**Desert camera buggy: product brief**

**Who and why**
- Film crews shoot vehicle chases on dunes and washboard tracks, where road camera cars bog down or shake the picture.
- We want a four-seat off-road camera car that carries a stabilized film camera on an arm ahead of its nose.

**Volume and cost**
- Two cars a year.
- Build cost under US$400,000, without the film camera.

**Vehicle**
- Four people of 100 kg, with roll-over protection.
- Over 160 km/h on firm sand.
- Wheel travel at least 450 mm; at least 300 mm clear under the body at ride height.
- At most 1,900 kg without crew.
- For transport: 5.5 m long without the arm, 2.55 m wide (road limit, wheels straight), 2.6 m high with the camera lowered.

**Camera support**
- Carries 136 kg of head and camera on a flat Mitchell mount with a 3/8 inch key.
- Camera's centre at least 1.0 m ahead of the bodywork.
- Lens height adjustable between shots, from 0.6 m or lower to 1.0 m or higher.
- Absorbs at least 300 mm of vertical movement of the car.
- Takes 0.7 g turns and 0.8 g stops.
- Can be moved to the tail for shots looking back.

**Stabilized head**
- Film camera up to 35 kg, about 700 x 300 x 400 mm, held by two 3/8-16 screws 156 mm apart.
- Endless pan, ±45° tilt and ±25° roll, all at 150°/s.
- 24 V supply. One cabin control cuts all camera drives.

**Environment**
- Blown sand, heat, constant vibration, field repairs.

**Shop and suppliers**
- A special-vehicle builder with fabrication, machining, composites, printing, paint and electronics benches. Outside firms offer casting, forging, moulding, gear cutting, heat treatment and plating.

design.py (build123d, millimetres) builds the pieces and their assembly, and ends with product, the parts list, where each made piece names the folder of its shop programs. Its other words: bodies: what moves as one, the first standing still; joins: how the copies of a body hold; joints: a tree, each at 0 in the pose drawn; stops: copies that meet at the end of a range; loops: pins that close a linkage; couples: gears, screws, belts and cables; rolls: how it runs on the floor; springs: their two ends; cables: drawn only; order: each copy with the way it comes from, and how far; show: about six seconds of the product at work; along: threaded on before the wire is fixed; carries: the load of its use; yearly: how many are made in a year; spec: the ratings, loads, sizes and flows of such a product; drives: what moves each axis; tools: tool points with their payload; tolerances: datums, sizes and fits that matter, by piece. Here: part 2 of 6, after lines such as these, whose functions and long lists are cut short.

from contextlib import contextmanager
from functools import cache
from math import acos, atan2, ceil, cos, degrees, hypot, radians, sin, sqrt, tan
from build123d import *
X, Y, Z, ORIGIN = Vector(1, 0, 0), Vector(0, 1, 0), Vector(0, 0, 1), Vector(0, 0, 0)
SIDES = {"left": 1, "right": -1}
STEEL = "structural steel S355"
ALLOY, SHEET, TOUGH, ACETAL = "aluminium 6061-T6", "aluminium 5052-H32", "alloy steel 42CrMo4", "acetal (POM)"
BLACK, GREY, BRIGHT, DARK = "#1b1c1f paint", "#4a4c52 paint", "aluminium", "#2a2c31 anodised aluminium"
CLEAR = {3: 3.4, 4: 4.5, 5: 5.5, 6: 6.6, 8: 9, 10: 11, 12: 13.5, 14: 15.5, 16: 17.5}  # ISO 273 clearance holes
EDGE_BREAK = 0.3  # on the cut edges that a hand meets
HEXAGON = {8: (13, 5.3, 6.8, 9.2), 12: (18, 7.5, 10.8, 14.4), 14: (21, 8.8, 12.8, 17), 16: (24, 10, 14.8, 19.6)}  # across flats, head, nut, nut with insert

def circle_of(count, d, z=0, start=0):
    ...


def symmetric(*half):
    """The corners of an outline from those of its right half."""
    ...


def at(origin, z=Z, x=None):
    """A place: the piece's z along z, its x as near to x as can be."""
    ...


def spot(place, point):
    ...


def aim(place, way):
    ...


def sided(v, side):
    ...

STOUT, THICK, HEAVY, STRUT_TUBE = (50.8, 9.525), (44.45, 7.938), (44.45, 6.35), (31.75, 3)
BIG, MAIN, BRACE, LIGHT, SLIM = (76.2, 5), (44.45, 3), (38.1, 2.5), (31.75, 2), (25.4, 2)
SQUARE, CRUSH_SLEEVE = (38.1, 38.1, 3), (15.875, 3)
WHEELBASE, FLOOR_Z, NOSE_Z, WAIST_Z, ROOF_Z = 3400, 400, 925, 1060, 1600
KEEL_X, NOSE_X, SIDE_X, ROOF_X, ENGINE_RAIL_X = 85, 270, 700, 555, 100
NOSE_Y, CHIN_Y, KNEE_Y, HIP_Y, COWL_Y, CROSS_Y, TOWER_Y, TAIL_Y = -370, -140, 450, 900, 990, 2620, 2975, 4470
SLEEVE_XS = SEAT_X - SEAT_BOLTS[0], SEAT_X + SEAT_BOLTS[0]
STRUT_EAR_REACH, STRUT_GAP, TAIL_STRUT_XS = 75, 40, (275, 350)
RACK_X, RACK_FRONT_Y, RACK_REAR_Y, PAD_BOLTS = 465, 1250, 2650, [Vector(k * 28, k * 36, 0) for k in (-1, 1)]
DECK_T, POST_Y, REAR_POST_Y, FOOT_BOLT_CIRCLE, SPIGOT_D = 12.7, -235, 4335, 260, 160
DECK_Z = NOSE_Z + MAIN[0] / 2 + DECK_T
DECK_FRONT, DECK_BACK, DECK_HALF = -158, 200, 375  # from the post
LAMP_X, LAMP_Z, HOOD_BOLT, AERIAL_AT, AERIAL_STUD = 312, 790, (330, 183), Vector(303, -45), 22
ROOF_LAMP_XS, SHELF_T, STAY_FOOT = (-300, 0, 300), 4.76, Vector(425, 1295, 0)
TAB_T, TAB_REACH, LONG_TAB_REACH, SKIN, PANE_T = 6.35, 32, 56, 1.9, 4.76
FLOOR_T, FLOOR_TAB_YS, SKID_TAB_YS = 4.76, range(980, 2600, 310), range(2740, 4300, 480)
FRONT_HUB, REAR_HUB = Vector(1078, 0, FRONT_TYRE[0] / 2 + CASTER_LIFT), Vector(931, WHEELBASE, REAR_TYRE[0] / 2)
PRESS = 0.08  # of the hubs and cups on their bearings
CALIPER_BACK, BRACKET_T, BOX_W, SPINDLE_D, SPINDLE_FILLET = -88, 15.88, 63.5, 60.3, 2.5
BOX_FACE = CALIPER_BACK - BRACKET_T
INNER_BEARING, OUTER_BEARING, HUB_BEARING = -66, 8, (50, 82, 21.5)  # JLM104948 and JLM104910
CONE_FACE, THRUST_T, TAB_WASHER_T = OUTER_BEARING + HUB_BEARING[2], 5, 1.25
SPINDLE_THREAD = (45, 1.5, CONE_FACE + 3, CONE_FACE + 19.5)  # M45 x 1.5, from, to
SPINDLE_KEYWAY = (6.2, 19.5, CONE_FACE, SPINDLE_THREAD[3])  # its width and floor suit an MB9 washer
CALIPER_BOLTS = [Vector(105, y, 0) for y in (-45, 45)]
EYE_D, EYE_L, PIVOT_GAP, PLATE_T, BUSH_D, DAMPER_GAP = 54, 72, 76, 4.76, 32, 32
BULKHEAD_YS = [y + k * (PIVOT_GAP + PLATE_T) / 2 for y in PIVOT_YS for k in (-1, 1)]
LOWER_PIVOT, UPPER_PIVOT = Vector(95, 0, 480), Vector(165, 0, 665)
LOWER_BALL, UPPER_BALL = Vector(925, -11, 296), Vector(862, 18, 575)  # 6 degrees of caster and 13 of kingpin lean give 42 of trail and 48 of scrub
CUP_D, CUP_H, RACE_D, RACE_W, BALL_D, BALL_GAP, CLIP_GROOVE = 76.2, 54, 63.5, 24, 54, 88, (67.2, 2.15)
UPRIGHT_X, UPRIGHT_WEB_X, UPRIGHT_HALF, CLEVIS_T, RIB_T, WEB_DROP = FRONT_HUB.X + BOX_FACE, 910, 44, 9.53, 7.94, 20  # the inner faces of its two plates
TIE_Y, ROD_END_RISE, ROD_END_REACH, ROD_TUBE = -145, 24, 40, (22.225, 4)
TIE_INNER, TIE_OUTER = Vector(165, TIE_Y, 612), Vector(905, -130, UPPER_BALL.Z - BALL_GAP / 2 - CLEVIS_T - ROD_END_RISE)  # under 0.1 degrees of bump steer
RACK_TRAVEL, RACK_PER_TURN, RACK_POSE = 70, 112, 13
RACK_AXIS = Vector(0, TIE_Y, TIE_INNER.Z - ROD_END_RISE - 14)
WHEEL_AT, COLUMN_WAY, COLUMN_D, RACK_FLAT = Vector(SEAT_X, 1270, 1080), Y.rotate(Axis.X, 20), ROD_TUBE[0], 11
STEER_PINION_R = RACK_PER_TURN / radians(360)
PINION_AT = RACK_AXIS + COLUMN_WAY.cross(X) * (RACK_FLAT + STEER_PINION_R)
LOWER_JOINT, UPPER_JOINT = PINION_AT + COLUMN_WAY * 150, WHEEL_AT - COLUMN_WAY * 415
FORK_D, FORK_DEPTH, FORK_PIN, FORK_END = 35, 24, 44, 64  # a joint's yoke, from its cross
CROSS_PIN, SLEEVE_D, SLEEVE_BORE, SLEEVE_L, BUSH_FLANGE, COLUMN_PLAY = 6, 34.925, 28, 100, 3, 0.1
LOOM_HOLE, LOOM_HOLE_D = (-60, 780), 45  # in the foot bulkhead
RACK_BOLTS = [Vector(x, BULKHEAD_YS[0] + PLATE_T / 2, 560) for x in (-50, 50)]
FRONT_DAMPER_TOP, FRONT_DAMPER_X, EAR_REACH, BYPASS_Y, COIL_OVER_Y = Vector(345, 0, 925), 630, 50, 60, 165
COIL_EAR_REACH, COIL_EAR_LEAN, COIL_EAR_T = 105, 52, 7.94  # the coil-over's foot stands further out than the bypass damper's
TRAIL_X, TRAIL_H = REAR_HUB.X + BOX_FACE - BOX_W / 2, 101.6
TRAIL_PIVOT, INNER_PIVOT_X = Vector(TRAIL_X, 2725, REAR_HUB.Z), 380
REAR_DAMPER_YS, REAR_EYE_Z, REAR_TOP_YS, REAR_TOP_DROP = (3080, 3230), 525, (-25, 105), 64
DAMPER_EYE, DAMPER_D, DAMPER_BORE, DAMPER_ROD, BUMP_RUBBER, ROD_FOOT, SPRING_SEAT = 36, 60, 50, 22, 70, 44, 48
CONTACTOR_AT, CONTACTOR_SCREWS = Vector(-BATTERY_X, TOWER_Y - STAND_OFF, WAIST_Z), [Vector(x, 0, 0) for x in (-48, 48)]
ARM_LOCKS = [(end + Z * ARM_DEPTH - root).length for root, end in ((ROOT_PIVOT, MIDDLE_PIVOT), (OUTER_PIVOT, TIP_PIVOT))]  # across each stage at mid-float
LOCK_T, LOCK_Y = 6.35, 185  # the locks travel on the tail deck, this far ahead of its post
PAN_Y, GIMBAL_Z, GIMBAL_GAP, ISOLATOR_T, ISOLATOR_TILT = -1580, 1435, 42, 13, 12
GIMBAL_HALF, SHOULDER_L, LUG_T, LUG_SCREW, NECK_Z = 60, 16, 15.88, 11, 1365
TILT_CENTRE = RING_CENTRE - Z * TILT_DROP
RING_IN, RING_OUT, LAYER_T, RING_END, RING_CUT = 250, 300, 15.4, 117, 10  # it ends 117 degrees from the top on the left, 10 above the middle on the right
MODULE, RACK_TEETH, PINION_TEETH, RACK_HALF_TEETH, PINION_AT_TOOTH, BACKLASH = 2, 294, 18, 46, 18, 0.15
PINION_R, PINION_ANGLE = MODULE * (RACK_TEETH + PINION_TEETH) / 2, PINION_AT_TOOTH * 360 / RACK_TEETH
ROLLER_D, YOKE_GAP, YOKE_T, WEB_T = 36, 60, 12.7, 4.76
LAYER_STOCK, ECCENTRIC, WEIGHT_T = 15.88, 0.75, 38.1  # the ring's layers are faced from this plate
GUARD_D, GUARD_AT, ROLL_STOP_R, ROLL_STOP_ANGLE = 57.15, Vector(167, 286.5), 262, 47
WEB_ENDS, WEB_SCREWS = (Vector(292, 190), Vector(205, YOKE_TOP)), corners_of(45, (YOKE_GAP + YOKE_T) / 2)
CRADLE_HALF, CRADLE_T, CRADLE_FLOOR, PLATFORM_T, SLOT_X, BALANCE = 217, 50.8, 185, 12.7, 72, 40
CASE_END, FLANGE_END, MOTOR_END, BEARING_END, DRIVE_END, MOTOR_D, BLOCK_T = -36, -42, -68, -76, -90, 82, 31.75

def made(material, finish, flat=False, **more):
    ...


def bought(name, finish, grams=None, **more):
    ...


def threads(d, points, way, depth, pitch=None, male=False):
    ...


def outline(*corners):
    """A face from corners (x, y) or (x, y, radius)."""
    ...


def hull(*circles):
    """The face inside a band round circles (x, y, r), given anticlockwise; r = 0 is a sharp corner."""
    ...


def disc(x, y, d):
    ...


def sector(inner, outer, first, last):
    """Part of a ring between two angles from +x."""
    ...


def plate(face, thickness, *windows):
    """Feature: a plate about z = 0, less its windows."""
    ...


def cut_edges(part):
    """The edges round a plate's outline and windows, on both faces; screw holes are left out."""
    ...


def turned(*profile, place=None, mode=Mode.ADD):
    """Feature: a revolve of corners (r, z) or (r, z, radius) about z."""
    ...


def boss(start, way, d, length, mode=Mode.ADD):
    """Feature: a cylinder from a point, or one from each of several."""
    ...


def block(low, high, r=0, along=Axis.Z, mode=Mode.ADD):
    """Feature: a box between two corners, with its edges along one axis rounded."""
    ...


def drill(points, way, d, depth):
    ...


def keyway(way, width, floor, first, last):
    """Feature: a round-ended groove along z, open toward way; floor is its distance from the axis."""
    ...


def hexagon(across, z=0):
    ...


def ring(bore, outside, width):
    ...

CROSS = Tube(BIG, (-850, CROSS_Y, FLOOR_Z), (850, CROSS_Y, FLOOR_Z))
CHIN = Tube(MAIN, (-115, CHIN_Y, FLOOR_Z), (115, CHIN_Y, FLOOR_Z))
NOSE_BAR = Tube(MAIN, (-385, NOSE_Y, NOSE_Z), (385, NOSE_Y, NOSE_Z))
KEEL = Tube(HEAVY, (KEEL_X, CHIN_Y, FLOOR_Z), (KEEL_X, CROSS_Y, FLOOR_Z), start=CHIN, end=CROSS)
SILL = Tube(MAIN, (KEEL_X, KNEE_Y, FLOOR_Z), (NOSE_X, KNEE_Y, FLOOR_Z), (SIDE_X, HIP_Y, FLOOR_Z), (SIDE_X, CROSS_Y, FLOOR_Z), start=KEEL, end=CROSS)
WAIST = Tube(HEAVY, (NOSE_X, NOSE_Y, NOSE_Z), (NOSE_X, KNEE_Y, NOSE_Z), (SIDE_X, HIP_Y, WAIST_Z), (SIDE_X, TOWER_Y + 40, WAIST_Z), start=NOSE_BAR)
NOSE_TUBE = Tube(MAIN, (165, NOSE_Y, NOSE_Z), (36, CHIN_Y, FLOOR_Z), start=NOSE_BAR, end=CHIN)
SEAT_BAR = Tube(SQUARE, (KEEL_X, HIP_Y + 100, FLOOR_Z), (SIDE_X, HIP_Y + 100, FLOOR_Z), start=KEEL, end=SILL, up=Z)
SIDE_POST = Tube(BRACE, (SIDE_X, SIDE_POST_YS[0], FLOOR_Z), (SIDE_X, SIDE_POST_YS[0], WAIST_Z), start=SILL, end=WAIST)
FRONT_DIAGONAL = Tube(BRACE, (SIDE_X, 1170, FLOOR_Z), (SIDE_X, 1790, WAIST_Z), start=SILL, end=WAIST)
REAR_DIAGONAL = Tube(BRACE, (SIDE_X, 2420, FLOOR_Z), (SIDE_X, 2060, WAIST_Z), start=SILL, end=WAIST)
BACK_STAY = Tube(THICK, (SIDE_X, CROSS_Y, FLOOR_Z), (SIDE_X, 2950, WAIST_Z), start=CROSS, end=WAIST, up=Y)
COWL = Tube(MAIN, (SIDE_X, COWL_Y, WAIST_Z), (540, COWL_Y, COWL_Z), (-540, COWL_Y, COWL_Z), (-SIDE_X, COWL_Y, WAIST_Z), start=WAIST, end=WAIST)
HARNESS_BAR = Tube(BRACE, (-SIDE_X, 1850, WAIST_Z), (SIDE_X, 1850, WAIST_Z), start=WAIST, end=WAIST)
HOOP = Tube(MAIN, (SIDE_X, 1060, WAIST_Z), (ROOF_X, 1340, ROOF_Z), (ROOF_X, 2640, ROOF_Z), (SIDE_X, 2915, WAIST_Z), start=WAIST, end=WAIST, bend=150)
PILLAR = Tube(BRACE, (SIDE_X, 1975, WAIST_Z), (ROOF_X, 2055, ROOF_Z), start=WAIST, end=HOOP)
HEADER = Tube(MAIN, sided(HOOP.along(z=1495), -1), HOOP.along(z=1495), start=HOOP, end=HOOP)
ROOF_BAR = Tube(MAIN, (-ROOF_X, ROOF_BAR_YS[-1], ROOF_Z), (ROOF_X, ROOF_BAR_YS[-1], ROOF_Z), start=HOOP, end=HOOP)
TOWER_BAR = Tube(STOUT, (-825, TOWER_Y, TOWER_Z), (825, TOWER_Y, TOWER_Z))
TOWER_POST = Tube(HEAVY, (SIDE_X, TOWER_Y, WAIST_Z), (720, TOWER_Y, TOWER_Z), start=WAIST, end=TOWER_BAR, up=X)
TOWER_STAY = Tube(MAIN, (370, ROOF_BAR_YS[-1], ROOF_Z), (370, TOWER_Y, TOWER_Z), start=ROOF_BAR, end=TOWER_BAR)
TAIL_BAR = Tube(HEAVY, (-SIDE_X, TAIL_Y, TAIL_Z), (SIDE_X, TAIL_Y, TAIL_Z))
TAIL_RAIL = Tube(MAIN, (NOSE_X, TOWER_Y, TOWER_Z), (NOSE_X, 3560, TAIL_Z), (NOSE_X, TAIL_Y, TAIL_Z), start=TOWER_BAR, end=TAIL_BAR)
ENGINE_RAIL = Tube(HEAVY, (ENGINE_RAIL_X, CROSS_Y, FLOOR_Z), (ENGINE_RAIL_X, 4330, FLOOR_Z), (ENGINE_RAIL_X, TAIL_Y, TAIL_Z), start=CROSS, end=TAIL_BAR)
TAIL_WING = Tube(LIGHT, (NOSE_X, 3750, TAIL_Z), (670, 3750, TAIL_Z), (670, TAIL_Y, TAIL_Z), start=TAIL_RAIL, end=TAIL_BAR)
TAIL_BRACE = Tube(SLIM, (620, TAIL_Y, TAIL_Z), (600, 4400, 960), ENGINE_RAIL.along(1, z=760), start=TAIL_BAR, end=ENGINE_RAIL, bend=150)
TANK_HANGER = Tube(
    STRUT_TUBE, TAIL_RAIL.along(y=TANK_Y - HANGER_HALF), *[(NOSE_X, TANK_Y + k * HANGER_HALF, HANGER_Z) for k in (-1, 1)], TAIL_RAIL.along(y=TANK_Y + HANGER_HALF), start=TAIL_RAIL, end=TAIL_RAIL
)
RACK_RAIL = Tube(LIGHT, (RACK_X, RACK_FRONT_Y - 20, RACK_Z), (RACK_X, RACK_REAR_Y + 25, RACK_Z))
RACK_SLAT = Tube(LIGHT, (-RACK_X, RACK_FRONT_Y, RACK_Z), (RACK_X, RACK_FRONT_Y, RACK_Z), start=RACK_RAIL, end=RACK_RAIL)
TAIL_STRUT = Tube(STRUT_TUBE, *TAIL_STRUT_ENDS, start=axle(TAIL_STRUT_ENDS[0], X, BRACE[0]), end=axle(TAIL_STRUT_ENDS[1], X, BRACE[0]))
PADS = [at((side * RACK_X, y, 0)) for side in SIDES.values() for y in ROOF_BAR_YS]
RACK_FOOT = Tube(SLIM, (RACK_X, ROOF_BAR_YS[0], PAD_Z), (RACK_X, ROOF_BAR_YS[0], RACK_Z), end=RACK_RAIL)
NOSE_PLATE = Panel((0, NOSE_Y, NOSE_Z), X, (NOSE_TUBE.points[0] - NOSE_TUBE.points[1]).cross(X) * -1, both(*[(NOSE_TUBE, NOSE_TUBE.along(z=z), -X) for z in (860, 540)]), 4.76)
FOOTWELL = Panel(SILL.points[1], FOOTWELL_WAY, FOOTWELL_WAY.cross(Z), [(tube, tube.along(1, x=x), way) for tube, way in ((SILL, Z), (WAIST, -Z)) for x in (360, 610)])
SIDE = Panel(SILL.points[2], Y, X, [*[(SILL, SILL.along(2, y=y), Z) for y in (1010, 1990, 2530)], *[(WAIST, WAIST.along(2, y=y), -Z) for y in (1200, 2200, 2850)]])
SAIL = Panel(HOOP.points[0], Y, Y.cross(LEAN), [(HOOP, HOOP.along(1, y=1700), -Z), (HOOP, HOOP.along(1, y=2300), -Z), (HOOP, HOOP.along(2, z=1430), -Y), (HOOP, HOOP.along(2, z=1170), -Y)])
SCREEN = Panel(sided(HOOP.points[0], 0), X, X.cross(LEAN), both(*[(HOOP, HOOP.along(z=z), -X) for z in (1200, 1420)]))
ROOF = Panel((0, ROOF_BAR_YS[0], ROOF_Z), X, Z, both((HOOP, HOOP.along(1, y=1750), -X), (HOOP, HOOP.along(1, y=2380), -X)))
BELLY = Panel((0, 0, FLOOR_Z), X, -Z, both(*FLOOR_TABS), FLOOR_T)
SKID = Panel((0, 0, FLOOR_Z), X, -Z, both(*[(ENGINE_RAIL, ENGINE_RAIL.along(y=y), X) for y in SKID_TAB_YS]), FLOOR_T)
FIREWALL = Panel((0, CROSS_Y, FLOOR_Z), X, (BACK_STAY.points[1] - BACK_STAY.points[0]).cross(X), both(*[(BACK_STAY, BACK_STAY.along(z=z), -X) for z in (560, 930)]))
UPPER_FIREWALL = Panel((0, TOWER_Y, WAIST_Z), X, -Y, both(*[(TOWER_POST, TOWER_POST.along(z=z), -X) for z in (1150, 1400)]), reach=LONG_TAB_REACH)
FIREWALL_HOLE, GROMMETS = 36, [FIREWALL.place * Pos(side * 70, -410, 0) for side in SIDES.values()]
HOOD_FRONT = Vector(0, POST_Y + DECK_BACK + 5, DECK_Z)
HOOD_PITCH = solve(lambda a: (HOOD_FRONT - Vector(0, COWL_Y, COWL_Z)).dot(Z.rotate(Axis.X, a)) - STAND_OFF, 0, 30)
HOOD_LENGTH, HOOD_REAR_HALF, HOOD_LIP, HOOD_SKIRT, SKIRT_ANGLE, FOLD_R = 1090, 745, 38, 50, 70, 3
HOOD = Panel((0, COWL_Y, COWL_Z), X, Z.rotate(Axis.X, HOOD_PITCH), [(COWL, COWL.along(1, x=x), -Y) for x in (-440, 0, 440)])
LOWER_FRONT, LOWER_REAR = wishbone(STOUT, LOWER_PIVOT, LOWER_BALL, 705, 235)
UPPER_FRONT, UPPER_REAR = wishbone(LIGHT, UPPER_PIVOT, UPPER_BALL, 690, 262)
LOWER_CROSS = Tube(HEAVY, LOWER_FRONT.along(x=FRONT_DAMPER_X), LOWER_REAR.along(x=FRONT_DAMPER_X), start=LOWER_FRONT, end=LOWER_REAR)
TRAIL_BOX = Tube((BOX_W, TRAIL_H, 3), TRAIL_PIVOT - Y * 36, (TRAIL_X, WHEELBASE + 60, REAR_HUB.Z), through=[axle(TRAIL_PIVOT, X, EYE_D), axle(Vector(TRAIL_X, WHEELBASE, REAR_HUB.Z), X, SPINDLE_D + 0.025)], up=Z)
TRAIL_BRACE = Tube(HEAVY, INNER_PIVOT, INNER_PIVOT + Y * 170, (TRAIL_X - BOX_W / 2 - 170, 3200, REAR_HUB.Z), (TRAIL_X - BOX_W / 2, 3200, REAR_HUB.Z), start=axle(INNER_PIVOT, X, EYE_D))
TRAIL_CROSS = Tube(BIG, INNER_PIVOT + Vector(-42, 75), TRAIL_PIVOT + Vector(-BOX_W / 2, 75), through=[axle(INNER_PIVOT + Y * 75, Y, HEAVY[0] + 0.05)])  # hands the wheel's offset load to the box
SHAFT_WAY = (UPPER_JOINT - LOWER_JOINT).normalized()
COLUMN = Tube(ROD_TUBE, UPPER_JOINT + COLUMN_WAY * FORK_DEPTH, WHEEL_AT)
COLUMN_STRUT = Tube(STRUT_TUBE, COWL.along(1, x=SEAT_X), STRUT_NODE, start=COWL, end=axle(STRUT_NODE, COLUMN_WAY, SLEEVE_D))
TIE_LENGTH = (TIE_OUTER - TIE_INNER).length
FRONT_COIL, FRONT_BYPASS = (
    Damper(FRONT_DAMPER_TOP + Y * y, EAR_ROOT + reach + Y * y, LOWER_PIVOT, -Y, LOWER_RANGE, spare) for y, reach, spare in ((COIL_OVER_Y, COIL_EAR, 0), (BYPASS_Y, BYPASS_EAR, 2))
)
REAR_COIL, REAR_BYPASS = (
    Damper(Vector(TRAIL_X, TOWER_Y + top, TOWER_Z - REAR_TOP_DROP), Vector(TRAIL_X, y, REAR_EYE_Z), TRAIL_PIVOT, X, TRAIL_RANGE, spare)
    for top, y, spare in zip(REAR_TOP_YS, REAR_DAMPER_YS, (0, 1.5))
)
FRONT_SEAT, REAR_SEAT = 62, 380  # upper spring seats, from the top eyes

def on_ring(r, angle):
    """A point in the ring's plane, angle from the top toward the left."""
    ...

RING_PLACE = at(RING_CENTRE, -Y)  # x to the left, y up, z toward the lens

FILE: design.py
ROLLERS = [on_ring(r, side * angle) for r, angle in ((RING_IN - ROLLER_D / 2 - 0.03, 7), (RING_OUT + ROLLER_D / 2 + 0.03, 55)) for side in SIDES.values()]
ROLLER_STUDS = [p + Z.cross(p).normalized() * ECCENTRIC for p in ROLLERS]  # at the middle of their adjustment
PINIONS = [on_ring(PINION_R, side * PINION_ANGLE) for side in SIDES.values()]
PINION_PLACES = [RING_PLACE * Pos(p) * Rot(0, 0, 90 - side * PINION_ANGLE + 180 / PINION_TEETH) for p, side in zip(PINIONS, SIDES.values())]
RACK_SCREWS = [on_ring(279, angle) for angle in (-48, 0, 48)]
ROLL_STOPS = [on_ring(ROLL_STOP_R, side * ROLL_STOP_ANGLE) for side in SIDES.values()]  # two screw heads meet the yoke's tongue just past the range
TILT_BLOCK_X = -CRADLE_HALF + FLANGE_END - BLOCK_T / 2
BLOCK_SCREWS, BLOCK_DOWELS = ([Vector(TILT_BLOCK_X, RING_CUT + y) for y in ys] for ys in ((23, 39), (9, 53)))
IDLER_SCREWS, IDLER_DOWELS, WEIGHT_SCREWS = ([on_ring(r, angle) for angle in angles] for r, angles in ((276, (92, 113)), (286, (96, 109)), (266, (98, 108))))
RACK_DOWELS = [on_ring(279, angle) for angle in (-53, 53)]
RING_DOWELS = RACK_DOWELS + BLOCK_DOWELS + IDLER_DOWELS  # through both tracks and what lies between
PAN_DRIVE, TILT_DRIVE = Pos(0, PAN_Y, NECK_Z) * Rot(0, 0, 180), at(TILT_CENTRE - X * CRADLE_HALF, X, Y)
WEB_PLACES = [at((sided(WEB_ENDS[0] + WEB_ENDS[1], side)) / 2, sided((WEB_ENDS[1] - WEB_ENDS[0]).cross(Z), side), sided(WEB_ENDS[1] - WEB_ENDS[0], side)) for side in SIDES.values()]


# ==================== Pieces ====================

# ---- Frame tubes


@made(STEEL, BLACK)
def make_cross_member():
    return CROSS.build()


@made(STEEL, BLACK)
def make_chin_bar():
    return CHIN.build()


@made(STEEL, BLACK)
def make_nose_bar():
    return NOSE_BAR.build()


@made(STEEL, BLACK)
def make_keel():
    return KEEL.build()


@made(STEEL, BLACK)
def make_sill():
    return SILL.build()


@made(STEEL, BLACK)
def make_left_waist_rail():
    return WAIST.build()


@made(STEEL, BLACK)
def make_right_waist_rail():
    return WAIST.build(hand=-1)


@made(STEEL, BLACK)
def make_nose_tube():
    return NOSE_TUBE.build()


@made(STEEL, BLACK)
def make_side_post():
    return SIDE_POST.build()


@made(STEEL, BLACK)
def make_front_diagonal():
    return FRONT_DIAGONAL.build()


@made(STEEL, BLACK)
def make_rear_diagonal():
    return REAR_DIAGONAL.build()


@made(STEEL, BLACK)
def make_back_stay():
    return BACK_STAY.build()


@made(STEEL, BLACK)
def make_cowl_bar():
    return COWL.build()


@made(STEEL, BLACK)
def make_harness_bar():
    return HARNESS_BAR.build()


@made(STEEL, BLACK)
def make_cage_hoop():
    return HOOP.build()


@made(STEEL, BLACK)
def make_pillar():
    return PILLAR.build()


@made(STEEL, BLACK)
def make_header():
    return HEADER.build()


@made(STEEL, BLACK)
def make_roof_bar():
    return ROOF_BAR.build()


@made(STEEL, BLACK)
def make_tower_bar():
    return TOWER_BAR.build()


@made(STEEL, BLACK)
def make_tower_post():
    return TOWER_POST.build()


@made(STEEL, BLACK)
def make_tower_stay():
    return TOWER_STAY.build()


@made(STEEL, BLACK)
def make_tail_bar():
    return TAIL_BAR.build()


@made(STEEL, BLACK)
def make_tail_rail():
    return TAIL_RAIL.build()


@made(STEEL, BLACK)
def make_engine_rail():
    return ENGINE_RAIL.build()


@made(STEEL, BLACK)
def make_tail_wing():
    return TAIL_WING.build()


@made(STEEL, BLACK)
def make_left_tail_brace():
    return TAIL_BRACE.build()


@made(STEEL, BLACK)
def make_right_tail_brace():
    return TAIL_BRACE.build(hand=-1)


@made(STEEL, BLACK)
def make_tail_strut():
    return TAIL_STRUT.build()


@made(STEEL, BLACK)
def make_tank_hanger():
    return TANK_HANGER.build()


@made(STEEL, BLACK)
def make_rack_rail():
    return RACK_RAIL.build()


@made(STEEL, BLACK)
def make_rack_slat():
    return RACK_SLAT.build()


@made(STEEL, BLACK)
def make_rack_foot():
    return RACK_FOOT.build()


@made(STEEL, BLACK)
def make_seat_bar():
    with BuildPart() as part:
        add(SEAT_BAR.build())
        drill([Vector(-SEAT_BAR.d / 2, 0, x - SEAT_BAR.place.position.X) for x in SLEEVE_XS], X, 16, SEAT_BAR.d)
    return part.part


@made(STEEL, BLACK)
def make_crush_sleeve():
    """Lets the seats' screws clamp through solid steel."""
    return ring(CRUSH_SLEEVE[0] - 2 * CRUSH_SLEEVE[1], CRUSH_SLEEVE[0], SQUARE[1])


@made(STEEL, BLACK)
def make_strut_eye():
    with BuildPart() as part:
        Cylinder(BRACE[0] / 2, STRUT_GAP - 0.4)
        Cylinder(12.3 / 2, STRUT_GAP, mode=Mode.SUBTRACT)
    return part.part


def deck(*more):
    """The post's foot: a centring hole and eight M12 on a 260 circle."""
    with BuildPart() as part:
        plate(outline(*symmetric((290, DECK_FRONT, 30), (DECK_HALF, -30, 60), (DECK_HALF, DECK_BACK, 8))), DECK_T, disc(0, 0, SPIGOT_D + 0.5), *more)
        drill(circle_of(8, FOOT_BOLT_CIRCLE, -DECK_T / 2, 22.5), Z, 12, DECK_T)
        chamfer(cut_edges(part), EDGE_BREAK)
    return part.part


@made(STEEL, BLACK, flat=True)
def make_nose_deck():
    lamps = [disc(side * LAMP_X, 10, CLEAR[10]) for side in SIDES.values()]
    return deck(*lamps, disc(AERIAL_AT.X, AERIAL_AT.Y, 8), *[disc(side * HOOD_BOLT[0], HOOD_BOLT[1], 6) for side in SIDES.values()])


@made(STEEL, BLACK, flat=True)
def make_tail_deck():
    return deck(*[disc(side * x, y, d) for x, y, d in ((215, 150, 50), (ARM_LOCKS[0] / 2, LOCK_Y, 10)) for side in SIDES.values()])


@made(STEEL, BLACK, flat=True)
def make_lamp_shelf():
    with BuildPart() as part:
        windows = [outline((x - 110, 250, 20), (x + 110, 250, 20), (x + 110, 315, 20), (x - 110, 315, 20)) for x in (-280, 0, 280)]
        windows += [disc(p.X, p.Y - RACK_FRONT_Y, 30) for p in (spot(pad, bolt_at) for pad in PADS[::3] for bolt_at in PAD_BOLTS) if abs(p.X) < RACK_X]  # for the spanner
        holes = [disc(x, 40, CLEAR[8]) for x in ROOF_LAMP_XS]
        plate(outline(*symmetric((RACK_X, -10, 10), (RACK_X, 362, 10))), SHELF_T, *windows, *holes, disc(STAY_FOOT.X, STAY_FOOT.Y - RACK_FRONT_Y, 12.5))
        chamfer(cut_edges(part), EDGE_BREAK)
    return part.part


@made(STEEL, BLACK, flat=True)
def make_rack_pad():
    with BuildPart() as part:
        plate(outline(*symmetric((42, -50, 12), (42, 50, 12))), TAB_T, *[disc(p.X, p.Y, CLEAR[8]) for p in PAD_BOLTS])
    return part.part


def tab(reach):
    with BuildPart() as part:
        plate(hull((-6, -13, 0), (reach, 0, 11), (-6, 13, 0)), TAB_T, disc(reach, 0, 6))
    return part.part


@made(STEEL, BLACK, flat=True)
def make_panel_tab():
    return tab(TAB_REACH)


@made(STEEL, BLACK, flat=True)
def make_long_tab():
    return tab(LONG_TAB_REACH)


# ---- Panels


@made(SHEET, "#26262a paint", flat=True)
def make_nose_plate():
    with BuildPart() as part:
        plate(outline(*symmetric((192, -6, 6), (66, -535, 20))), NOSE_PLATE.thickness, *NOSE_PLATE.holes())
        chamfer(cut_edges(part), EDGE_BREAK)
    return part.part


@made(SHEET, "#57534e paint", flat=True)
def make_footwell_panel():
    """Its tongue reaches between sill and waist rail to the foot bulkhead."""
    tongue, front, back = SILL.along(1, y=KNEE_Y - 68), SILL.along(1, x=NOSE_X + 30), SILL.along(1, x=SIDE_X + 8)
    low, high = FLOOR_Z + 26, NOSE_Z - 26
    with BuildPart() as part:
        corners = (front.X, front.Y, 378, 6), (back.X, back.Y, 378, 6), (back.X, back.Y, WAIST_Z + 15, 6), (front.X, front.Y, NOSE_Z + 15, 6)
        corners += (front.X, front.Y, high, 6), (tongue.X, tongue.Y, high, 6), (tongue.X, tongue.Y, low, 6), (front.X, front.Y, low, 6)
        plate(FOOTWELL.shape(*corners), SKIN, *FOOTWELL.holes())
        chamfer(cut_edges(part), EDGE_BREAK)
    return part.part


@made(SHEET, GREY, flat=True)
def make_side_panel():
    corners = (HIP_Y - 8, 375, 6), (2560, 375, 10), (2560, 480, 25), (2760, 540, 60), (2990, 900, 80), (2990, WAIST_Z + 15, 10), (HIP_Y - 8, WAIST_Z + 15, 6)
    with BuildPart() as part:
        plate(SIDE.shape(*[(SIDE_X, *c) for c in corners]), SKIN, *SIDE.holes())
        chamfer(cut_edges(part), EDGE_BREAK)
    return part.part


@made(SHEET, GREY, flat=True)
def make_sail_panel():
    """Covers the roof rail and the rear pillar, and rounds the rear window's corner."""
    corners = (260, 510, 6), (290, 580, 20), (1610, 580, 150), (1885, 28, 6), (1700, 28, 6), (1560, 510, 330)
    with BuildPart() as part:
        plate(outline(*corners), SKIN, *SAIL.holes())
        chamfer(cut_edges(part), EDGE_BREAK)
    return part.part


@made(SHEET, "#3d4a5c paint", flat=True)
def make_screen_frame():
    with BuildPart() as part:
        plate(outline(*symmetric((695, 118, 8), (570, 600, 40))), SKIN, outline(*symmetric((615, 165, 45), (530, 505, 45))), *SCREEN.holes())
        chamfer(cut_edges(part), EDGE_BREAK)
    return part.part


def tube_plug(size):
    r, inside = size[0] / 2, size[0] / 2 - size[1] + 0.02  # its ribs are left plain
    with BuildPart() as part:
        turned((0, 4), (r, 4, 2), (r, 0), (inside, 0), (inside, -14), (inside - 1, -16), (inside - 3, -16), (inside - 3, 0), (0, 0))
    return part.part


@bought("ribbed tube plug for 3 inch tube", "black plastic", 30)
def make_big_plug():
    return tube_plug(BIG)


@bought("ribbed tube plug for 2 inch thick-walled tube", "black plastic", 12)
def make_stout_plug():
    return tube_plug(STOUT)


@bought("ribbed tube plug for 1.75 inch thick-walled tube", "black plastic", 10)
def make_heavy_plug():
    return tube_plug(HEAVY)


@bought("ribbed tube plug for 1.75 inch tube", "black plastic", 10)
def make_plug():
    return tube_plug(MAIN)


@bought("ribbed tube plug for 1.25 inch tube", "black plastic", 5)
def make_small_plug():
    return tube_plug(LIGHT)


@made("PC", "clear", flat=True)
def make_windscreen():
    with BuildPart() as part:
        plate(outline(*symmetric((662, 128, 20), (562, 535, 20))), PANE_T, *SCREEN.holes())
    return part.part


@made(SHEET, BLACK, flat=True)
def make_roof_panel():
    with BuildPart() as part:
        bolts = [disc(*ROOF.flat(spot(pad, p)), CLEAR[8]) for pad in PADS for p in PAD_BOLTS]
        plate(outline(*symmetric((538, -105, 30), (538, 1150, 30))), SKIN, *ROOF.holes(), *bolts)
        chamfer(cut_edges(part), EDGE_BREAK)
    return part.part


@made(SHEET, BRIGHT, flat=True)
def make_belly_pan():
    """Also the crew's floor: a foot with 1 kN in the widest bay gives 70 MPa."""
    corners = symmetric((110, CHIN_Y, 20), (110, KNEE_Y - 25, 30), (NOSE_X + 10, KNEE_Y - 25, 40), (SIDE_X + 22, HIP_Y - 10, 60), (SIDE_X + 22, CROSS_Y - 32, 20))
    with BuildPart() as part:
        plate(BELLY.shape(*[(x, y, FLOOR_Z, r) for x, y, r in corners]), BELLY.thickness, *BELLY.holes())
        chamfer(cut_edges(part), EDGE_BREAK)
    return part.part


@made(SHEET, BRIGHT, flat=True)
def make_skid_plate():
    corners = symmetric((ENGINE_RAIL_X + 50, CROSS_Y + 45, 20), (ENGINE_RAIL_X + 50, SKID_TAB_YS[-1] + 50, 20))
    with BuildPart() as part:
        plate(SKID.shape(*[(x, y, FLOOR_Z, r) for x, y, r in corners]), SKID.thickness, *SKID.holes())
        chamfer(cut_edges(part), EDGE_BREAK)
    return part.part


@made(SHEET, GREY, flat=True)
def make_firewall():
    with BuildPart() as part:
        corners = [(x, *tuple(BACK_STAY.along(z=z))[1:], 10) for x, z in symmetric((SIDE_X + 15, 480), (SIDE_X + 15, 1000))]
        plate(FIREWALL.shape(*corners), SKIN, *FIREWALL.holes(), *[disc(*FIREWALL.flat(place.position), FIREWALL_HOLE) for place in GROMMETS])
        chamfer(cut_edges(part), EDGE_BREAK)
    return part.part


@made(SHEET, GREY, flat=True)
def make_upper_firewall():
    """Stands on the firewall's top edge, between the crew and the fuel cell; the seam is sealed with fireproof mastic"""
    with BuildPart() as part:
        edge = outline(*symmetric((SIDE_X - 25, -72, 6), (SIDE_X - 25, 405, 6)))
        plate(edge, SKIN, *UPPER_FIREWALL.holes(), *[disc(*UPPER_FIREWALL.flat(CONTACTOR_AT + p), CLEAR[6]) for p in CONTACTOR_SCREWS])
        chamfer(cut_edges(part), EDGE_BREAK)
    return part.part


# Each fold of the hood: the ends of its edge, anticlockwise, its angle (up is positive) and its straight leg
HOOD_CORNERS = [Vector(*c) for c in symmetric((DECK_HALF, 0), (HOOD_REAR_HALF, HOOD_LENGTH))]
HOOD_FOLDS = [(*HOOD_CORNERS[:2], -SKIRT_ANGLE, HOOD_SKIRT), (*HOOD_CORNERS[2:], -SKIRT_ANGLE, HOOD_SKIRT), (HOOD_CORNERS[3], HOOD_CORNERS[0], HOOD_PITCH, HOOD_LIP)]
HOOD_PLACE = Pos(HOOD_FRONT) * Rot(HOOD_PITCH, 0, 0) * Pos(0, (FOLD_R + SKIN) * tan(radians(HOOD_PITCH / 2)), 0)
HOOD_LIP_SCREWS = [Vector(side * HOOD_BOLT[0], POST_Y + HOOD_BOLT[1], DECK_Z + SKIN) for side in SIDES.values()]


def hood_flange(a, b, angle, leg):
    """A fold on the edge from a to b, with its free edges broken."""
    along = (b - a).normalized()
    root = Face(Wire.make_polygon([a, b, b + Z * SKIN, a + Z * SKIN]))
    hinge = Axis(a + Z * (SKIN + FOLD_R if angle > 0 else -FOLD_R), along * (-1 if angle > 0 else 1))
    with BuildPart(mode=Mode.PRIVATE) as part:
        revolve(root, hinge, abs(angle))
        extrude(root.rotate(hinge, abs(angle)), leg, dir=along.cross(Z).rotate(Axis(ORIGIN, hinge.direction), abs(angle)))
        across = lambda edge: abs(edge.length - SKIN) < 0.001
        rim = [face for face in part.faces() if any(map(across, face.edges())) and (face.center() - root.center()).length > SKIN]
        chamfer([edge for face in rim for edge in face.edges() if not across(edge)], EDGE_BREAK)
    return part.part


@made(SHEET, "#2b2e34 paint")
def make_hood():
    with BuildPart() as part:
        extrude(outline(*[tuple(c)[:2] for c in HOOD_CORNERS]), SKIN, dir=Z)
        chamfer(part.edges().filter_by(Axis.X).group_by(Axis.Y)[-1], EDGE_BREAK)
        add([hood_flange(*fold) for fold in HOOD_FOLDS])
        for points, normal in ((HOOD.screws, HOOD.normal), (HOOD_LIP_SCREWS, Z)):
            drill([spot(HOOD_PLACE.inverse(), p + normal) for p in points], aim(HOOD_PLACE.inverse(), -normal), CLEAR[6], SKIN + 2)
    return part.part


# ---- Bulkheads and ears


def bulkhead(*openings, waist=((KEEL_X + 32, FLOOR_Z + 6, 3), (132, 480, 40), (205, 665, 40))):
    with BuildPart() as part:
        saddles = [disc(side * x, z, MAIN[0]) for x, z in ((KEEL_X, FLOOR_Z), (NOSE_X, NOSE_Z)) for side in SIDES.values()]
        pivots = [disc(side * p.X, p.Z, 16.5) for p in (LOWER_PIVOT, UPPER_PIVOT) for side in SIDES.values()]
        edge = symmetric(*waist, (NOSE_X + 32, NOSE_Z - 6, 3))
        plate(outline(*edge), PLATE_T, *saddles, *pivots, *openings)
        chamfer(cut_edges(part), EDGE_BREAK)
    return part.part


@made(STEEL, BLACK, flat=True)
def make_rack_bulkhead():
    """The pinion's shaft drops into the notch of its window."""
    return bulkhead(outline(*symmetric((18, 542, 12), (18, 585, 5), (72, 585, 15), (215, 865, 25))), *[disc(p.X, p.Z, CLEAR[10]) for p in RACK_BOLTS])


@made(STEEL, BLACK, flat=True)
def make_open_bulkhead():
    return bulkhead(outline(*symmetric((52, 520, 15), (220, 865, 25))))


@made(STEEL, "#3f5470 paint", flat=True)
def make_foot_bulkhead():
    shaft = LOWER_JOINT + SHAFT_WAY * ((BULKHEAD_YS[-1] - LOWER_JOINT.Y) / SHAFT_WAY.Y)
    return bulkhead(disc(round(shaft.X) - 16, round(shaft.Z) - 7, 72), disc(*LOOM_HOLE, LOOM_HOLE_D), waist=[(NOSE_X + 32, FLOOR_Z + 6, 20)])


def ear(tube_d, reach, hole, r, thickness=PLATE_T):
    """A plate that is saddled on a tube at its origin, with an eye at x = reach."""
    with BuildPart() as part:
        foot, half = round(0.2 * tube_d), round(tube_d / 2 + 5)
        plate(hull((foot, -half, 0), (reach, 0, r), (foot, half, 0)), thickness, disc(0, 0, tube_d), disc(reach, 0, hole))
    return part.part


@made(STEEL, BLACK, flat=True)
def make_damper_top_ear():
    return ear(MAIN[0], FRONT_DAMPER_TOP.X - NOSE_X, 12.3, 19)


@made(STEEL, BLACK, flat=True)
def make_bypass_ear():
    return ear(HEAVY[0], EAR_REACH, 12.3, 19)


@made(STEEL, BLACK, flat=True)
def make_coil_ear():
    return ear(HEAVY[0], COIL_EAR_REACH, 12.3, 19, COIL_EAR_T)


@made(STEEL, BLACK, flat=True)
def make_strut_ear():
    return ear(BIG[0], STRUT_EAR_REACH, 12.3, 19)


@made(STEEL, BLACK, flat=True)
def make_pivot_ear():
    return ear(BIG[0], hypot(TRAIL_PIVOT.Y - CROSS_Y, TRAIL_PIVOT.Z - FLOOR_Z), 16.5, 27)


@made(STEEL, BLACK, flat=True)
def make_tower_ear():
    eyes = [(y, -REAR_TOP_DROP) for y in REAR_TOP_YS]
    with BuildPart() as part:
        plate(hull((*eyes[0], 19), (*eyes[1], 19), (42, -8, 0), (-36, -8, 0)), PLATE_T, disc(0, 0, STOUT[0]), *[disc(*p, 12.3) for p in eyes])
    return part.part


@made(STEEL, BLACK, flat=True)
def make_trailing_ear():
    span, rise = REAR_DAMPER_YS[1] - REAR_DAMPER_YS[0], REAR_EYE_Z - REAR_HUB.Z - TRAIL_H / 2
    with BuildPart() as part:
        plate(hull((-45, 0, 0), (span + 45, 0, 0), (span, rise, 19), (0, rise, 19)), PLATE_T, disc(0, rise, 12.3), disc(span, rise, 12.3), disc(span / 2, rise - 12, 36))
    return part.part


# ---- Wishbones, uprights, trailing arms and steering


@made(STEEL, BLACK)
def make_lower_front_leg():
    return LOWER_FRONT.build()


@made(STEEL, BLACK)
def make_right_lower_front_leg():
    return LOWER_FRONT.build(hand=-1)


@made(STEEL, BLACK)
def make_lower_rear_leg():
    return LOWER_REAR.build()


@made(STEEL, BLACK)
def make_right_lower_rear_leg():
    return LOWER_REAR.build(hand=-1)


@made(STEEL, BLACK)
def make_lower_cross_tube():
    return LOWER_CROSS.build()


@made(STEEL, BLACK)
def make_upper_front_leg():
    return UPPER_FRONT.build()


@made(STEEL, BLACK)
def make_right_upper_front_leg():
    return UPPER_FRONT.build(hand=-1)


@made(STEEL, BLACK)
def make_upper_rear_leg():
    return UPPER_REAR.build()


@made(STEEL, BLACK)
def make_right_upper_rear_leg():
    return UPPER_REAR.build(hand=-1)


@made(STEEL, BLACK)
def make_trailing_arm():
    return TRAIL_BOX.build()


@made(STEEL, BLACK)
def make_trailing_brace():
    return TRAIL_BRACE.build()


@made(STEEL, BLACK)
def make_trailing_cross_tube():
    return TRAIL_CROSS.build()


@made(STEEL, BLACK)
def make_column_strut():
    return COLUMN_STRUT.build()


@made(STEEL, BLACK)
def make_pivot_eye():
    r, bore, half = EYE_D / 2, BUSH_D / 2, EYE_L / 2
    with BuildPart() as part:
        turned((bore + 0.5, -half), (r, -half), (r, half), (bore + 0.5, half), (bore, half - 0.5), (bore, 0.5 - half))
    return part.part

def cup_blank(bore):
    r, half, seat = CUP_D / 2, CUP_H / 2, RACE_D / 2
    with BuildPart() as part:
        turned(
            (seat - 2, -RACE_W / 2 - 3), (seat + 1, -half), (r - 1, -half), (r, 1 - half), (r, half - 1), (r - 1, half), (seat + 1, half), (bore / 2, half - 1 - seat + bore / 2),
            (bore / 2, -RACE_W / 2), (seat - 2, -RACE_W / 2),
        )
    return part.part


@made(STEEL, BLACK)
def make_ball_cup():
    """Drawn upside down: the wheel's load drives the bearing against the shoulder, and a circlip holds it on the rebound."""
    with BuildPart() as part:
        add(cup_blank(RACE_D - PRESS))
        drill(Z * (RACE_W / 2), Z, *CLIP_GROOVE)
    return part.part


@bought("circlip for a 2.5 inch bore", "blackened steel", 12, material="spring steel", flexible=True)
def make_cup_circlip():
    with BuildPart() as part:
        extrude(sector(28.5, CLIP_GROOVE[0] / 2 - 0.02, 15, 345), 2, dir=Z)
    return part.part


@bought("sleeved polymer suspension bush 16 x 32 x 76", "black plastic", 25)
def make_pivot_bush():
    return ring(24.1, BUSH_D + 0.09, EYE_L - 4)


@bought("sleeved polymer suspension bush 16 x 32 x 76", "zinc steel", 160)
def make_pivot_sleeve():
    half = PIVOT_GAP / 2
    with BuildPart() as part:
        turned((8.1, -half), (15, -half), (15, 3.9 - half), (12, 3.9 - half), (12, half - 3.9), (15, half - 3.9), (15, half), (8.1, half))
    return part.part


@bought("spherical bearing 16 x 63.5 x 24 with misalignment spacers", "steel", 210)
def make_uniball_race():
    with BuildPart() as part:
        Cylinder(RACE_D / 2, RACE_W)
        Sphere(BALL_D / 2 + 0.05, mode=Mode.SUBTRACT)
    return part.part


@bought("spherical bearing 16 x 63.5 x 24 with misalignment spacers", "chrome", 480)
def make_uniball():
    with BuildPart() as part:
        Sphere(BALL_D / 2)
        Cylinder(13, BALL_GAP)
        Cylinder(8.1, BALL_GAP, mode=Mode.SUBTRACT)
    return part.part


@bought("rod end M16 x 12 with misalignment spacers", "zinc steel", 130, threads=threads(16, [X * 30], X, 40, male=True))
def make_rod_end():
    with BuildPart() as part:
        Cylinder(23, 14)
        boss(X * 20, X, 16, 50)
        Sphere(17.05, mode=Mode.SUBTRACT)
    return part.part


@bought("rod end M16 x 12 with misalignment spacers", "chrome", 110)
def make_rod_end_ball():
    with BuildPart() as part:
        Sphere(17)
        Cylinder(8.5, 2 * ROD_END_RISE)
        Cylinder(6.1, 2 * ROD_END_RISE, mode=Mode.SUBTRACT)
    return part.part


@bought("ISO4035 M16", "zinc steel")
def make_jam_nut():
    with BuildPart() as part:
        extrude(hexagon(HEXAGON[16][0]), 8, dir=Z)
        drill(ORIGIN, Z, 16, 8)
    return part.part


def link_rod(between_eyes):
    """Thick-walled tube, tapped M16 at both ends for the rod ends."""
    length = round(between_eyes - 2 * ROD_END_REACH)
    with BuildPart() as part:
        Cylinder(ROD_TUBE[0] / 2, length)
        Cylinder(ROD_TUBE[0] / 2 - ROD_TUBE[1], length, mode=Mode.SUBTRACT)
        for end in (1, -1):
            drill(Z * (end * length / 2), Z * -end, 16, 36)
    return part.part


@made(STEEL, "#55565a paint")
def make_tie_rod():
    return link_rod(TIE_LENGTH)


# The upright is a box of two thick plates and two ribs round the spindle. Each ball and the tie rod's end lie between two of its lugs, on a through-bolt
UPRIGHT_LOW, RIB_LOW, RIB_TOP, WEB_TOP = (z - FRONT_HUB.Z for z in (LOWER_BALL.Z - BALL_GAP / 2 - CLEVIS_T, LOWER_BALL.Z + BALL_GAP / 2 + CLEVIS_T, UPPER_BALL.Z - BALL_GAP / 2, UPPER_BALL.Z + BALL_GAP / 2))


@made(STEEL, BLACK, flat=True)
def make_upright():
    """The outer plate, which also carries the caliper."""
    half, lug = UPRIGHT_HALF, CALIPER_BOLTS[1] + Vector(15, 13)
    with BuildPart() as part:
        edge = outline((-half, UPRIGHT_LOW), (half, UPRIGHT_LOW), (half, -80, 20), (lug.X, -lug.Y, 15), (lug.X, lug.Y, 15), (half, 80, 20), (half, RIB_TOP), (-half, RIB_TOP))
        plate(edge, BRACKET_T, disc(0, 0, SPINDLE_D + 0.4), disc(76, 0, 50), *[disc(p.X, p.Y, CLEAR[10]) for p in CALIPER_BOLTS])
    return part.part


@made(STEEL, BLACK, flat=True)
def make_upright_web():
    """The inner plate; it ends above the lower ball's nut."""
    with BuildPart() as part:
        plate(outline(*symmetric((UPRIGHT_HALF, -WEB_DROP), (UPRIGHT_HALF, WEB_TOP))), BRACKET_T, disc(0, 0, SPINDLE_D + 0.4))
    return part.part


@made(STEEL, BLACK, flat=True)
def make_upright_rib():
    web = UPRIGHT_WEB_X + BRACKET_T - UPRIGHT_X
    with BuildPart() as part:
        plate(outline((0, RIB_LOW), (0, RIB_TOP), (web, RIB_TOP), (web, -WEB_DROP), (-18, -WEB_DROP - 8, 8), (-18, RIB_LOW)), RIB_T)
    return part.part


def lug_outline(origin, *circles):
    """A lug's band round circles (x, y, r) that are given in the car's frame."""
    return hull(*[(x - origin.X, y - origin.Y, r) for x, y, r in circles])


LOWER_EYE, UPPER_EYE, TIE_EYE = (LOWER_BALL.X, LOWER_BALL.Y, 22), (UPPER_BALL.X, UPPER_BALL.Y, 22), (TIE_OUTER.X, TIE_OUTER.Y, 16)


@made(STEEL, BLACK, flat=True)
def make_upright_foot():
    x, half = UPRIGHT_X, UPRIGHT_HALF
    with BuildPart() as part:
        plate(lug_outline(LOWER_BALL, (x - 20, -half, 0), (x, -half, 0), (x, half, 0), (x - 20, half, 0), LOWER_EYE), CLEVIS_T, disc(0, 0, 16.1))
    return part.part


@made(STEEL, BLACK, flat=True)
def make_upright_crown():
    x, half = UPRIGHT_WEB_X, UPRIGHT_HALF
    with BuildPart() as part:
        plate(lug_outline(UPPER_BALL, (x, -half, 0), (x + BRACKET_T, -half, 0), (x + BRACKET_T, half, 0), (x, half, 0), UPPER_EYE), CLEVIS_T, disc(0, 0, 16.1))
    return part.part


@made(STEEL, BLACK, flat=True)
def make_steering_arm():
    """Lies under the upper ball and over the tie rod's end, round the box's front corner."""
    corner, tie = Vector(UPRIGHT_WEB_X, -UPRIGHT_HALF) - UPPER_BALL, TIE_OUTER - UPPER_BALL
    with BuildPart() as part:
        edge = lug_outline(UPPER_BALL, TIE_EYE, (UPRIGHT_X, -UPRIGHT_HALF, 0), (UPRIGHT_WEB_X, UPRIGHT_HALF, 0), UPPER_EYE)
        box = outline((corner.X, corner.Y), (150, corner.Y), (150, 50), (corner.X, 50))
        plate(edge, CLEVIS_T, box, disc(tie.X - 84, tie.Y + 32, 136), disc(0, 0, 16.1), disc(tie.X, tie.Y, 12.1))
    return part.part


@made(STEEL, BLACK, flat=True)
def make_steering_lug():
    with BuildPart() as part:
        plate(lug_outline(TIE_OUTER, TIE_EYE, (UPRIGHT_X, -UPRIGHT_HALF, 0), (UPRIGHT_WEB_X, -UPRIGHT_HALF, 0)), CLEVIS_T, disc(0, 0, 12.1))
    return part.part


RACK_UNIT = "power-assisted steering rack, 140 travel, 1.25 turns"
RACK_END = TIE_INNER.X - 15  # where the bar's end blocks begin
PINION_PLACE = at(PINION_AT - RACK_AXIS, COLUMN_WAY)


@bought(RACK_UNIT, BRIGHT, 2200, threads=threads(10, [p - RACK_AXIS - Y * PLATE_T for p in RACK_BOLTS], -Y, 20))
def make_rack_housing():
    back, half = BULKHEAD_YS[0] - PLATE_T / 2 - TIE_Y, RACK_END - RACK_TRAVEL
    with BuildPart() as part:
        block((-half, -24, -26), (half, back, 20), 8, Axis.X)
        boss(spot(PINION_PLACE, Z * -22), COLUMN_WAY, 48, 50)
        drill(X * -half, X, 26.2, 2 * half)
        drill(spot(PINION_PLACE, Z * -16), COLUMN_WAY, 36, 32)
        drill(spot(PINION_PLACE, Z * 16), COLUMN_WAY, COLUMN_D + 0.1, 60)
        drill([p - RACK_AXIS - Y * PLATE_T for p in RACK_BOLTS], -Y, 10, 20)
    return part.part


@bought(RACK_UNIT, "chrome", 1500, threads=threads(12, [Vector(side * TIE_INNER.X, 0, 14) for side in SIDES.values()], -Z, 28))
def make_rack_bar():
    with BuildPart() as part:
        boss(X * -RACK_END, X, 26, 2 * RACK_END)
        for side in SIDES.values():
            block((side * TIE_INNER.X - 15, -14, -14), (side * TIE_INNER.X + 15, 14, 14))
            drill(Vector(side * TIE_INNER.X, 0, 14), -Z, 12, 28)
        flat = at(COLUMN_WAY.cross(X) * RACK_FLAT, COLUMN_WAY.cross(X))  # the teeth, on its underside
        extrude(flat * outline(*symmetric((RACK_TRAVEL + 20, -14), (RACK_TRAVEL + 20, 14))), 3, dir=aim(flat, Z), mode=Mode.SUBTRACT)
    return part.part


@bought(RACK_UNIT, "steel", 600)
def make_rack_pinion():
    r, cross = STEER_PINION_R - 0.1, (LOWER_JOINT - PINION_AT).length
    with BuildPart() as part:
        turned((0, -15.9), (r, -15.9), (r, 15.9), (COLUMN_D / 2, 15.9), (COLUMN_D / 2, cross - FORK_DEPTH), (0, cross - FORK_DEPTH))
        drill(Vector(-COLUMN_D, 0, cross - FORK_PIN), X, CROSS_PIN, 2 * COLUMN_D)
    return part.part


STEERING_SHAFT = "collapsible steering shaft with two universal joints, 400 of crush travel"


def yoke_fork(end):
    """A universal joint's yoke, from its cross along z; its two ears lie on x."""
    boss(Z * -8, Z, FORK_D, end + 8)
    ear = outline(*symmetric((8, -8, 7), (8, FORK_DEPTH), (FORK_D, FORK_DEPTH), (FORK_D, end)))
    extrude(Plane.YZ * ear, FORK_D, dir=X, both=True, mode=Mode.INTERSECT)
    block((-12, -FORK_D, -8), (12, FORK_D, FORK_DEPTH), mode=Mode.SUBTRACT)
    drill(X * -FORK_D, X, 10.05, 2 * FORK_D)


@bought(STEERING_SHAFT, "zinc steel", 220)
def make_steering_yoke():
    with BuildPart() as part:
        yoke_fork(FORK_END)
        drill(Z * FORK_DEPTH, Z, COLUMN_D + 0.05, FORK_END)
        drill(Vector(-FORK_D, 0, FORK_PIN), X, CROSS_PIN, 2 * FORK_D)
    return part.part


@bought(STEERING_SHAFT, "steel", 40)
def make_steering_cross():
    with BuildPart() as part:
        Box(14, 14, 14)
        for way in (X, Y):
            boss(way * -16, way, 10, 32)
            boss(way * -11.95, way, 12, 23.9)
    return part.part


@bought(STEERING_SHAFT, "zinc steel", 2100)
def make_steering_shaft():
    """The bar is held in the tube by plastic pins, which shear in a crash; the two are drawn as one"""
    length = (UPPER_JOINT - LOWER_JOINT).length
    with BuildPart() as part:
        yoke_fork(FORK_PIN)
        mirror(about=Plane.XY.offset(length / 2))
        turned((0, FORK_PIN), (9.5, FORK_PIN), (9.5, length / 2), (12.7, length / 2), (12.7, length - FORK_PIN), (0, length - FORK_PIN))
    return part.part


@made(STEEL, "zinc steel")
def make_column():
    with BuildPart() as part:
        add(COLUMN.build())
        drill([Vector(-COLUMN_D, 0, z) for z in (FORK_PIN - FORK_DEPTH, COLUMN.path[1].Z - 20)], X, CROSS_PIN, 2 * COLUMN_D)
    return part.part


@made(STEEL, BLACK)
def make_column_sleeve():
    return ring(SLEEVE_BORE, SLEEVE_D, SLEEVE_L)


@made(ACETAL, "black plastic")
def make_column_bush():
    """One in each end of the sleeve; the yoke and a collar bear on their flanges."""
    bore, seat = COLUMN_D / 2 + 0.15, SLEEVE_BORE / 2 + 0.048
    with BuildPart() as part:
        turned((bore, -25), (seat - 0.5, -25), (seat, -24.5), (seat, 0), (17, 0), (17, BUSH_FLANGE), (bore, BUSH_FLANGE))
    return part.part


@bought("clamp collar 7/8 inch, a clip with its own screw", "blackened steel", 90)
def make_clamp_collar():
    with BuildPart() as part:
        add(ring(COLUMN_D, 41, 12.7))
        block((0, -0.8, 0), (21, 0.8, 12.7), mode=Mode.SUBTRACT)
        boss(Vector(16, -8, 6.35), Y, 6, 16)
        boss(Vector(16, 8, 6.35), Y, 9.5, 10)
    return part.part


@bought("steering wheel 340 with aluminium hub and moulded grip", "black plastic", 1400, material=ALLOY)
def make_steering_wheel():
    with BuildPart() as part:
        add(Pos(0, 0, 12) * Solid.make_torus(155, 15))
        turned((0, 0), (COLUMN_D / 2 + 0.03, 0), (COLUMN_D / 2 + 0.03, -35), (16, -35), (16, -5), (38, 4), (38, 16), (0, 20))
        for angle in (0, 180, 270):
            add(Rot(0, 0, angle) * Solid.make_box(120, 36, 5, Plane((30, -18, 8))))
        drill(Vector(-20, 0, -20), X, CROSS_PIN, 40)
    return part.part


# ---- Dampers: the bump rubber and the piston end the wheel's travel


def damper_eye(bore=12.1, d=DAMPER_EYE):
    """The spherical bearing and spacers in the eye are drawn as one with it"""
    boss(Y * (0.2 - DAMPER_GAP / 2), Y, d, DAMPER_GAP - 0.4)
    drill(Y * -DAMPER_GAP, Y, bore, 2 * DAMPER_GAP)


def damper_body(damper, seat=None):
    end, r = damper.short - (BUMP_RUBBER if seat else ROD_FOOT), DAMPER_D / 2
    collar = [(r, seat - 12), (48, seat - 12), (48, seat), (r, seat)] if seat else []
    with BuildPart() as part:
        turned((0, 12), (14, 12), (14, 32), (r - 6, 38), (r, 46), *collar, (r, end), (DAMPER_ROD / 2 + 0.1, end), (DAMPER_ROD / 2 + 0.1, end - 10), (DAMPER_BORE / 2, end - 10), (DAMPER_BORE / 2, 46), (0, 40))
        damper_eye()
        if not seat:  # bypass tubes
            for x in (-1, 1):
                boss(Vector(x * (r + 5), 0, 90), Z, 16, (end - 120) * (0.7 + 0.2 * x))
    return part.part


def damper_rod(damper, seat=False):
    top = BUMP_RUBBER if seat else ROD_FOOT
    piston, r = damper.long - damper.short + top + 10, DAMPER_ROD / 2
    foot = [(14, 30), (48, SPRING_SEAT - 6), (48, SPRING_SEAT), (24, SPRING_SEAT)] if seat else [(14, 34), (24, 40)]
    with BuildPart() as part:
        turned((0, 12), (14, 12), *foot, (24, top), (r, top), (r, piston), (DAMPER_BORE / 2 - 0.1, piston), (DAMPER_BORE / 2 - 0.1, piston + 12), (0, piston + 12))
        damper_eye()
    return part.part


def coil(length, turns, wire=13, mean=82):
    with BuildPart() as part:
        lead = (length - wire) / turns
        turn = Edge.make_helix(lead, lead, mean / 2, center=(0, 0, wire / 2))
        section = Face(Wire.make_circle(wire / 2, Plane(turn @ 0, z_dir=turn % 0)))
        add(Solid.sweep(section, Wire([Pos(0, 0, k * lead) * turn for k in range(turns)]), is_frenet=True))
    return part.part


FRONT_COIL_UNIT, REAR_COIL_UNIT = "front coil-over damper 2.5 x 12 inch with spring 40 N/mm", "rear coil-over damper 2.5 x 12 inch with spring 50 N/mm"


@bought(FRONT_COIL_UNIT, "#1f4fa8 anodised aluminium", 2600)
def make_front_damper_body():
    return damper_body(FRONT_COIL, FRONT_SEAT)


@bought(FRONT_COIL_UNIT, "chrome", 1700)
def make_front_damper_rod():
    return damper_rod(FRONT_COIL, True)


@bought(FRONT_COIL_UNIT, "#1747a6 paint", 3800)
def make_front_spring():
    return coil(FRONT_COIL.length - FRONT_SEAT - SPRING_SEAT, 15)


@bought("bypass damper 2.5 x 12 inch", "#7f93a3 paint", 3000)
def make_front_bypass_body():
    return damper_body(FRONT_BYPASS)


@bought("bypass damper 2.5 x 12 inch", "chrome", 1500)
def make_front_bypass_rod():
    return damper_rod(FRONT_BYPASS)


@bought(REAR_COIL_UNIT, "#8c9096 paint", 3800)
def make_rear_damper_body():
    return damper_body(REAR_COIL, REAR_SEAT)


@bought(REAR_COIL_UNIT, "chrome", 1900)
def make_rear_damper_rod():
    return damper_rod(REAR_COIL, True)


@bought(REAR_COIL_UNIT, "#8e1f2e paint", 4300)
def make_rear_spring():
    return coil(REAR_COIL.length - REAR_SEAT - SPRING_SEAT, 14, 14)


@bought("bypass damper 2.5 x 16 inch", "#8c9096 paint", 4200)
def make_rear_bypass_body():
    return damper_body(REAR_BYPASS)


@bought("bypass damper 2.5 x 16 inch", "chrome", 2000)
def make_rear_bypass_rod():
    return damper_rod(REAR_BYPASS)


# ---- Wheel ends, the same at all four corners


def spindle_blank():
    root, r, (d, _, first, last) = BOX_FACE - BOX_W - 5, HUB_BEARING[0] / 2 - 0.01, SPINDLE_THREAD  # the cones slide on, to be set by the nut
    with BuildPart() as part:
        turned(
            (16, root), (SPINDLE_D / 2 - 1, root), (SPINDLE_D / 2, root + 1), (SPINDLE_D / 2, INNER_BEARING), (r, INNER_BEARING, SPINDLE_FILLET), (r, first - 4),
            (d / 2 - 1.2, first - 4), (d / 2 - 1.2, first), (d / 2, first), (d / 2, last - 1), (d / 2 - 1, last), (16, last),
        )
    return part.part


@made(TOUGH, "steel", threads=threads(SPINDLE_THREAD[0], [Z * SPINDLE_THREAD[3]], -Z, SPINDLE_THREAD[3] - SPINDLE_THREAD[2], SPINDLE_THREAD[1], True))
def make_spindle():
    """From quenched and tempered bar: a laden rear wheel at 2 g gives 310 MPa in the shoulder's fillet."""
    with BuildPart() as part:
        add(spindle_blank())
        keyway(X, *SPINDLE_KEYWAY)
    return part.part


@made(STEEL, BLACK, flat=True)
def make_caliper_bracket():
    with BuildPart() as part:
        plate(hull((0, 0, 37), *[(p.X, p.Y, 15) for p in CALIPER_BOLTS]), BRACKET_T, disc(0, 0, SPINDLE_D + 0.4), *[disc(p.X, p.Y, CLEAR[10]) for p in CALIPER_BOLTS])
    return part.part


HUB_BEARING_UNIT = "tapered roller bearing JLM104948/JLM104910 with seal"


@bought(HUB_BEARING_UNIT, "steel", 280)
def make_hub_cone():
    bore, width = HUB_BEARING[0] / 2, HUB_BEARING[2]
    with BuildPart() as part:
        turned((bore, 0, 3), (33, 0), (33, 4.5), (37, 4.5), (34, width), (bore, width))
    return part.part


@bought(HUB_BEARING_UNIT, "steel", 130)
def make_hub_cup():
    r, width = HUB_BEARING[1] / 2, HUB_BEARING[2]
    with BuildPart() as part:
        turned((37.05, 4.5), (r, 4.5), (r, width), (34.05, width))
    return part.part


def keyed_washer(outside, thickness):
    """Its tongue lies in the spindle's keyway."""
    add(ring(SPINDLE_THREAD[0] + 0.2, outside, thickness))
    block((SPINDLE_KEYWAY[1] + 0.5, -3, 0), (outside / 2 - 2, 3, thickness))


@bought("hardened keyed spindle washer 45 x 65 x 5", "blackened steel", 65)
def make_thrust_washer():
    with BuildPart() as part:
        keyed_washer(65, THRUST_T)
    return part.part
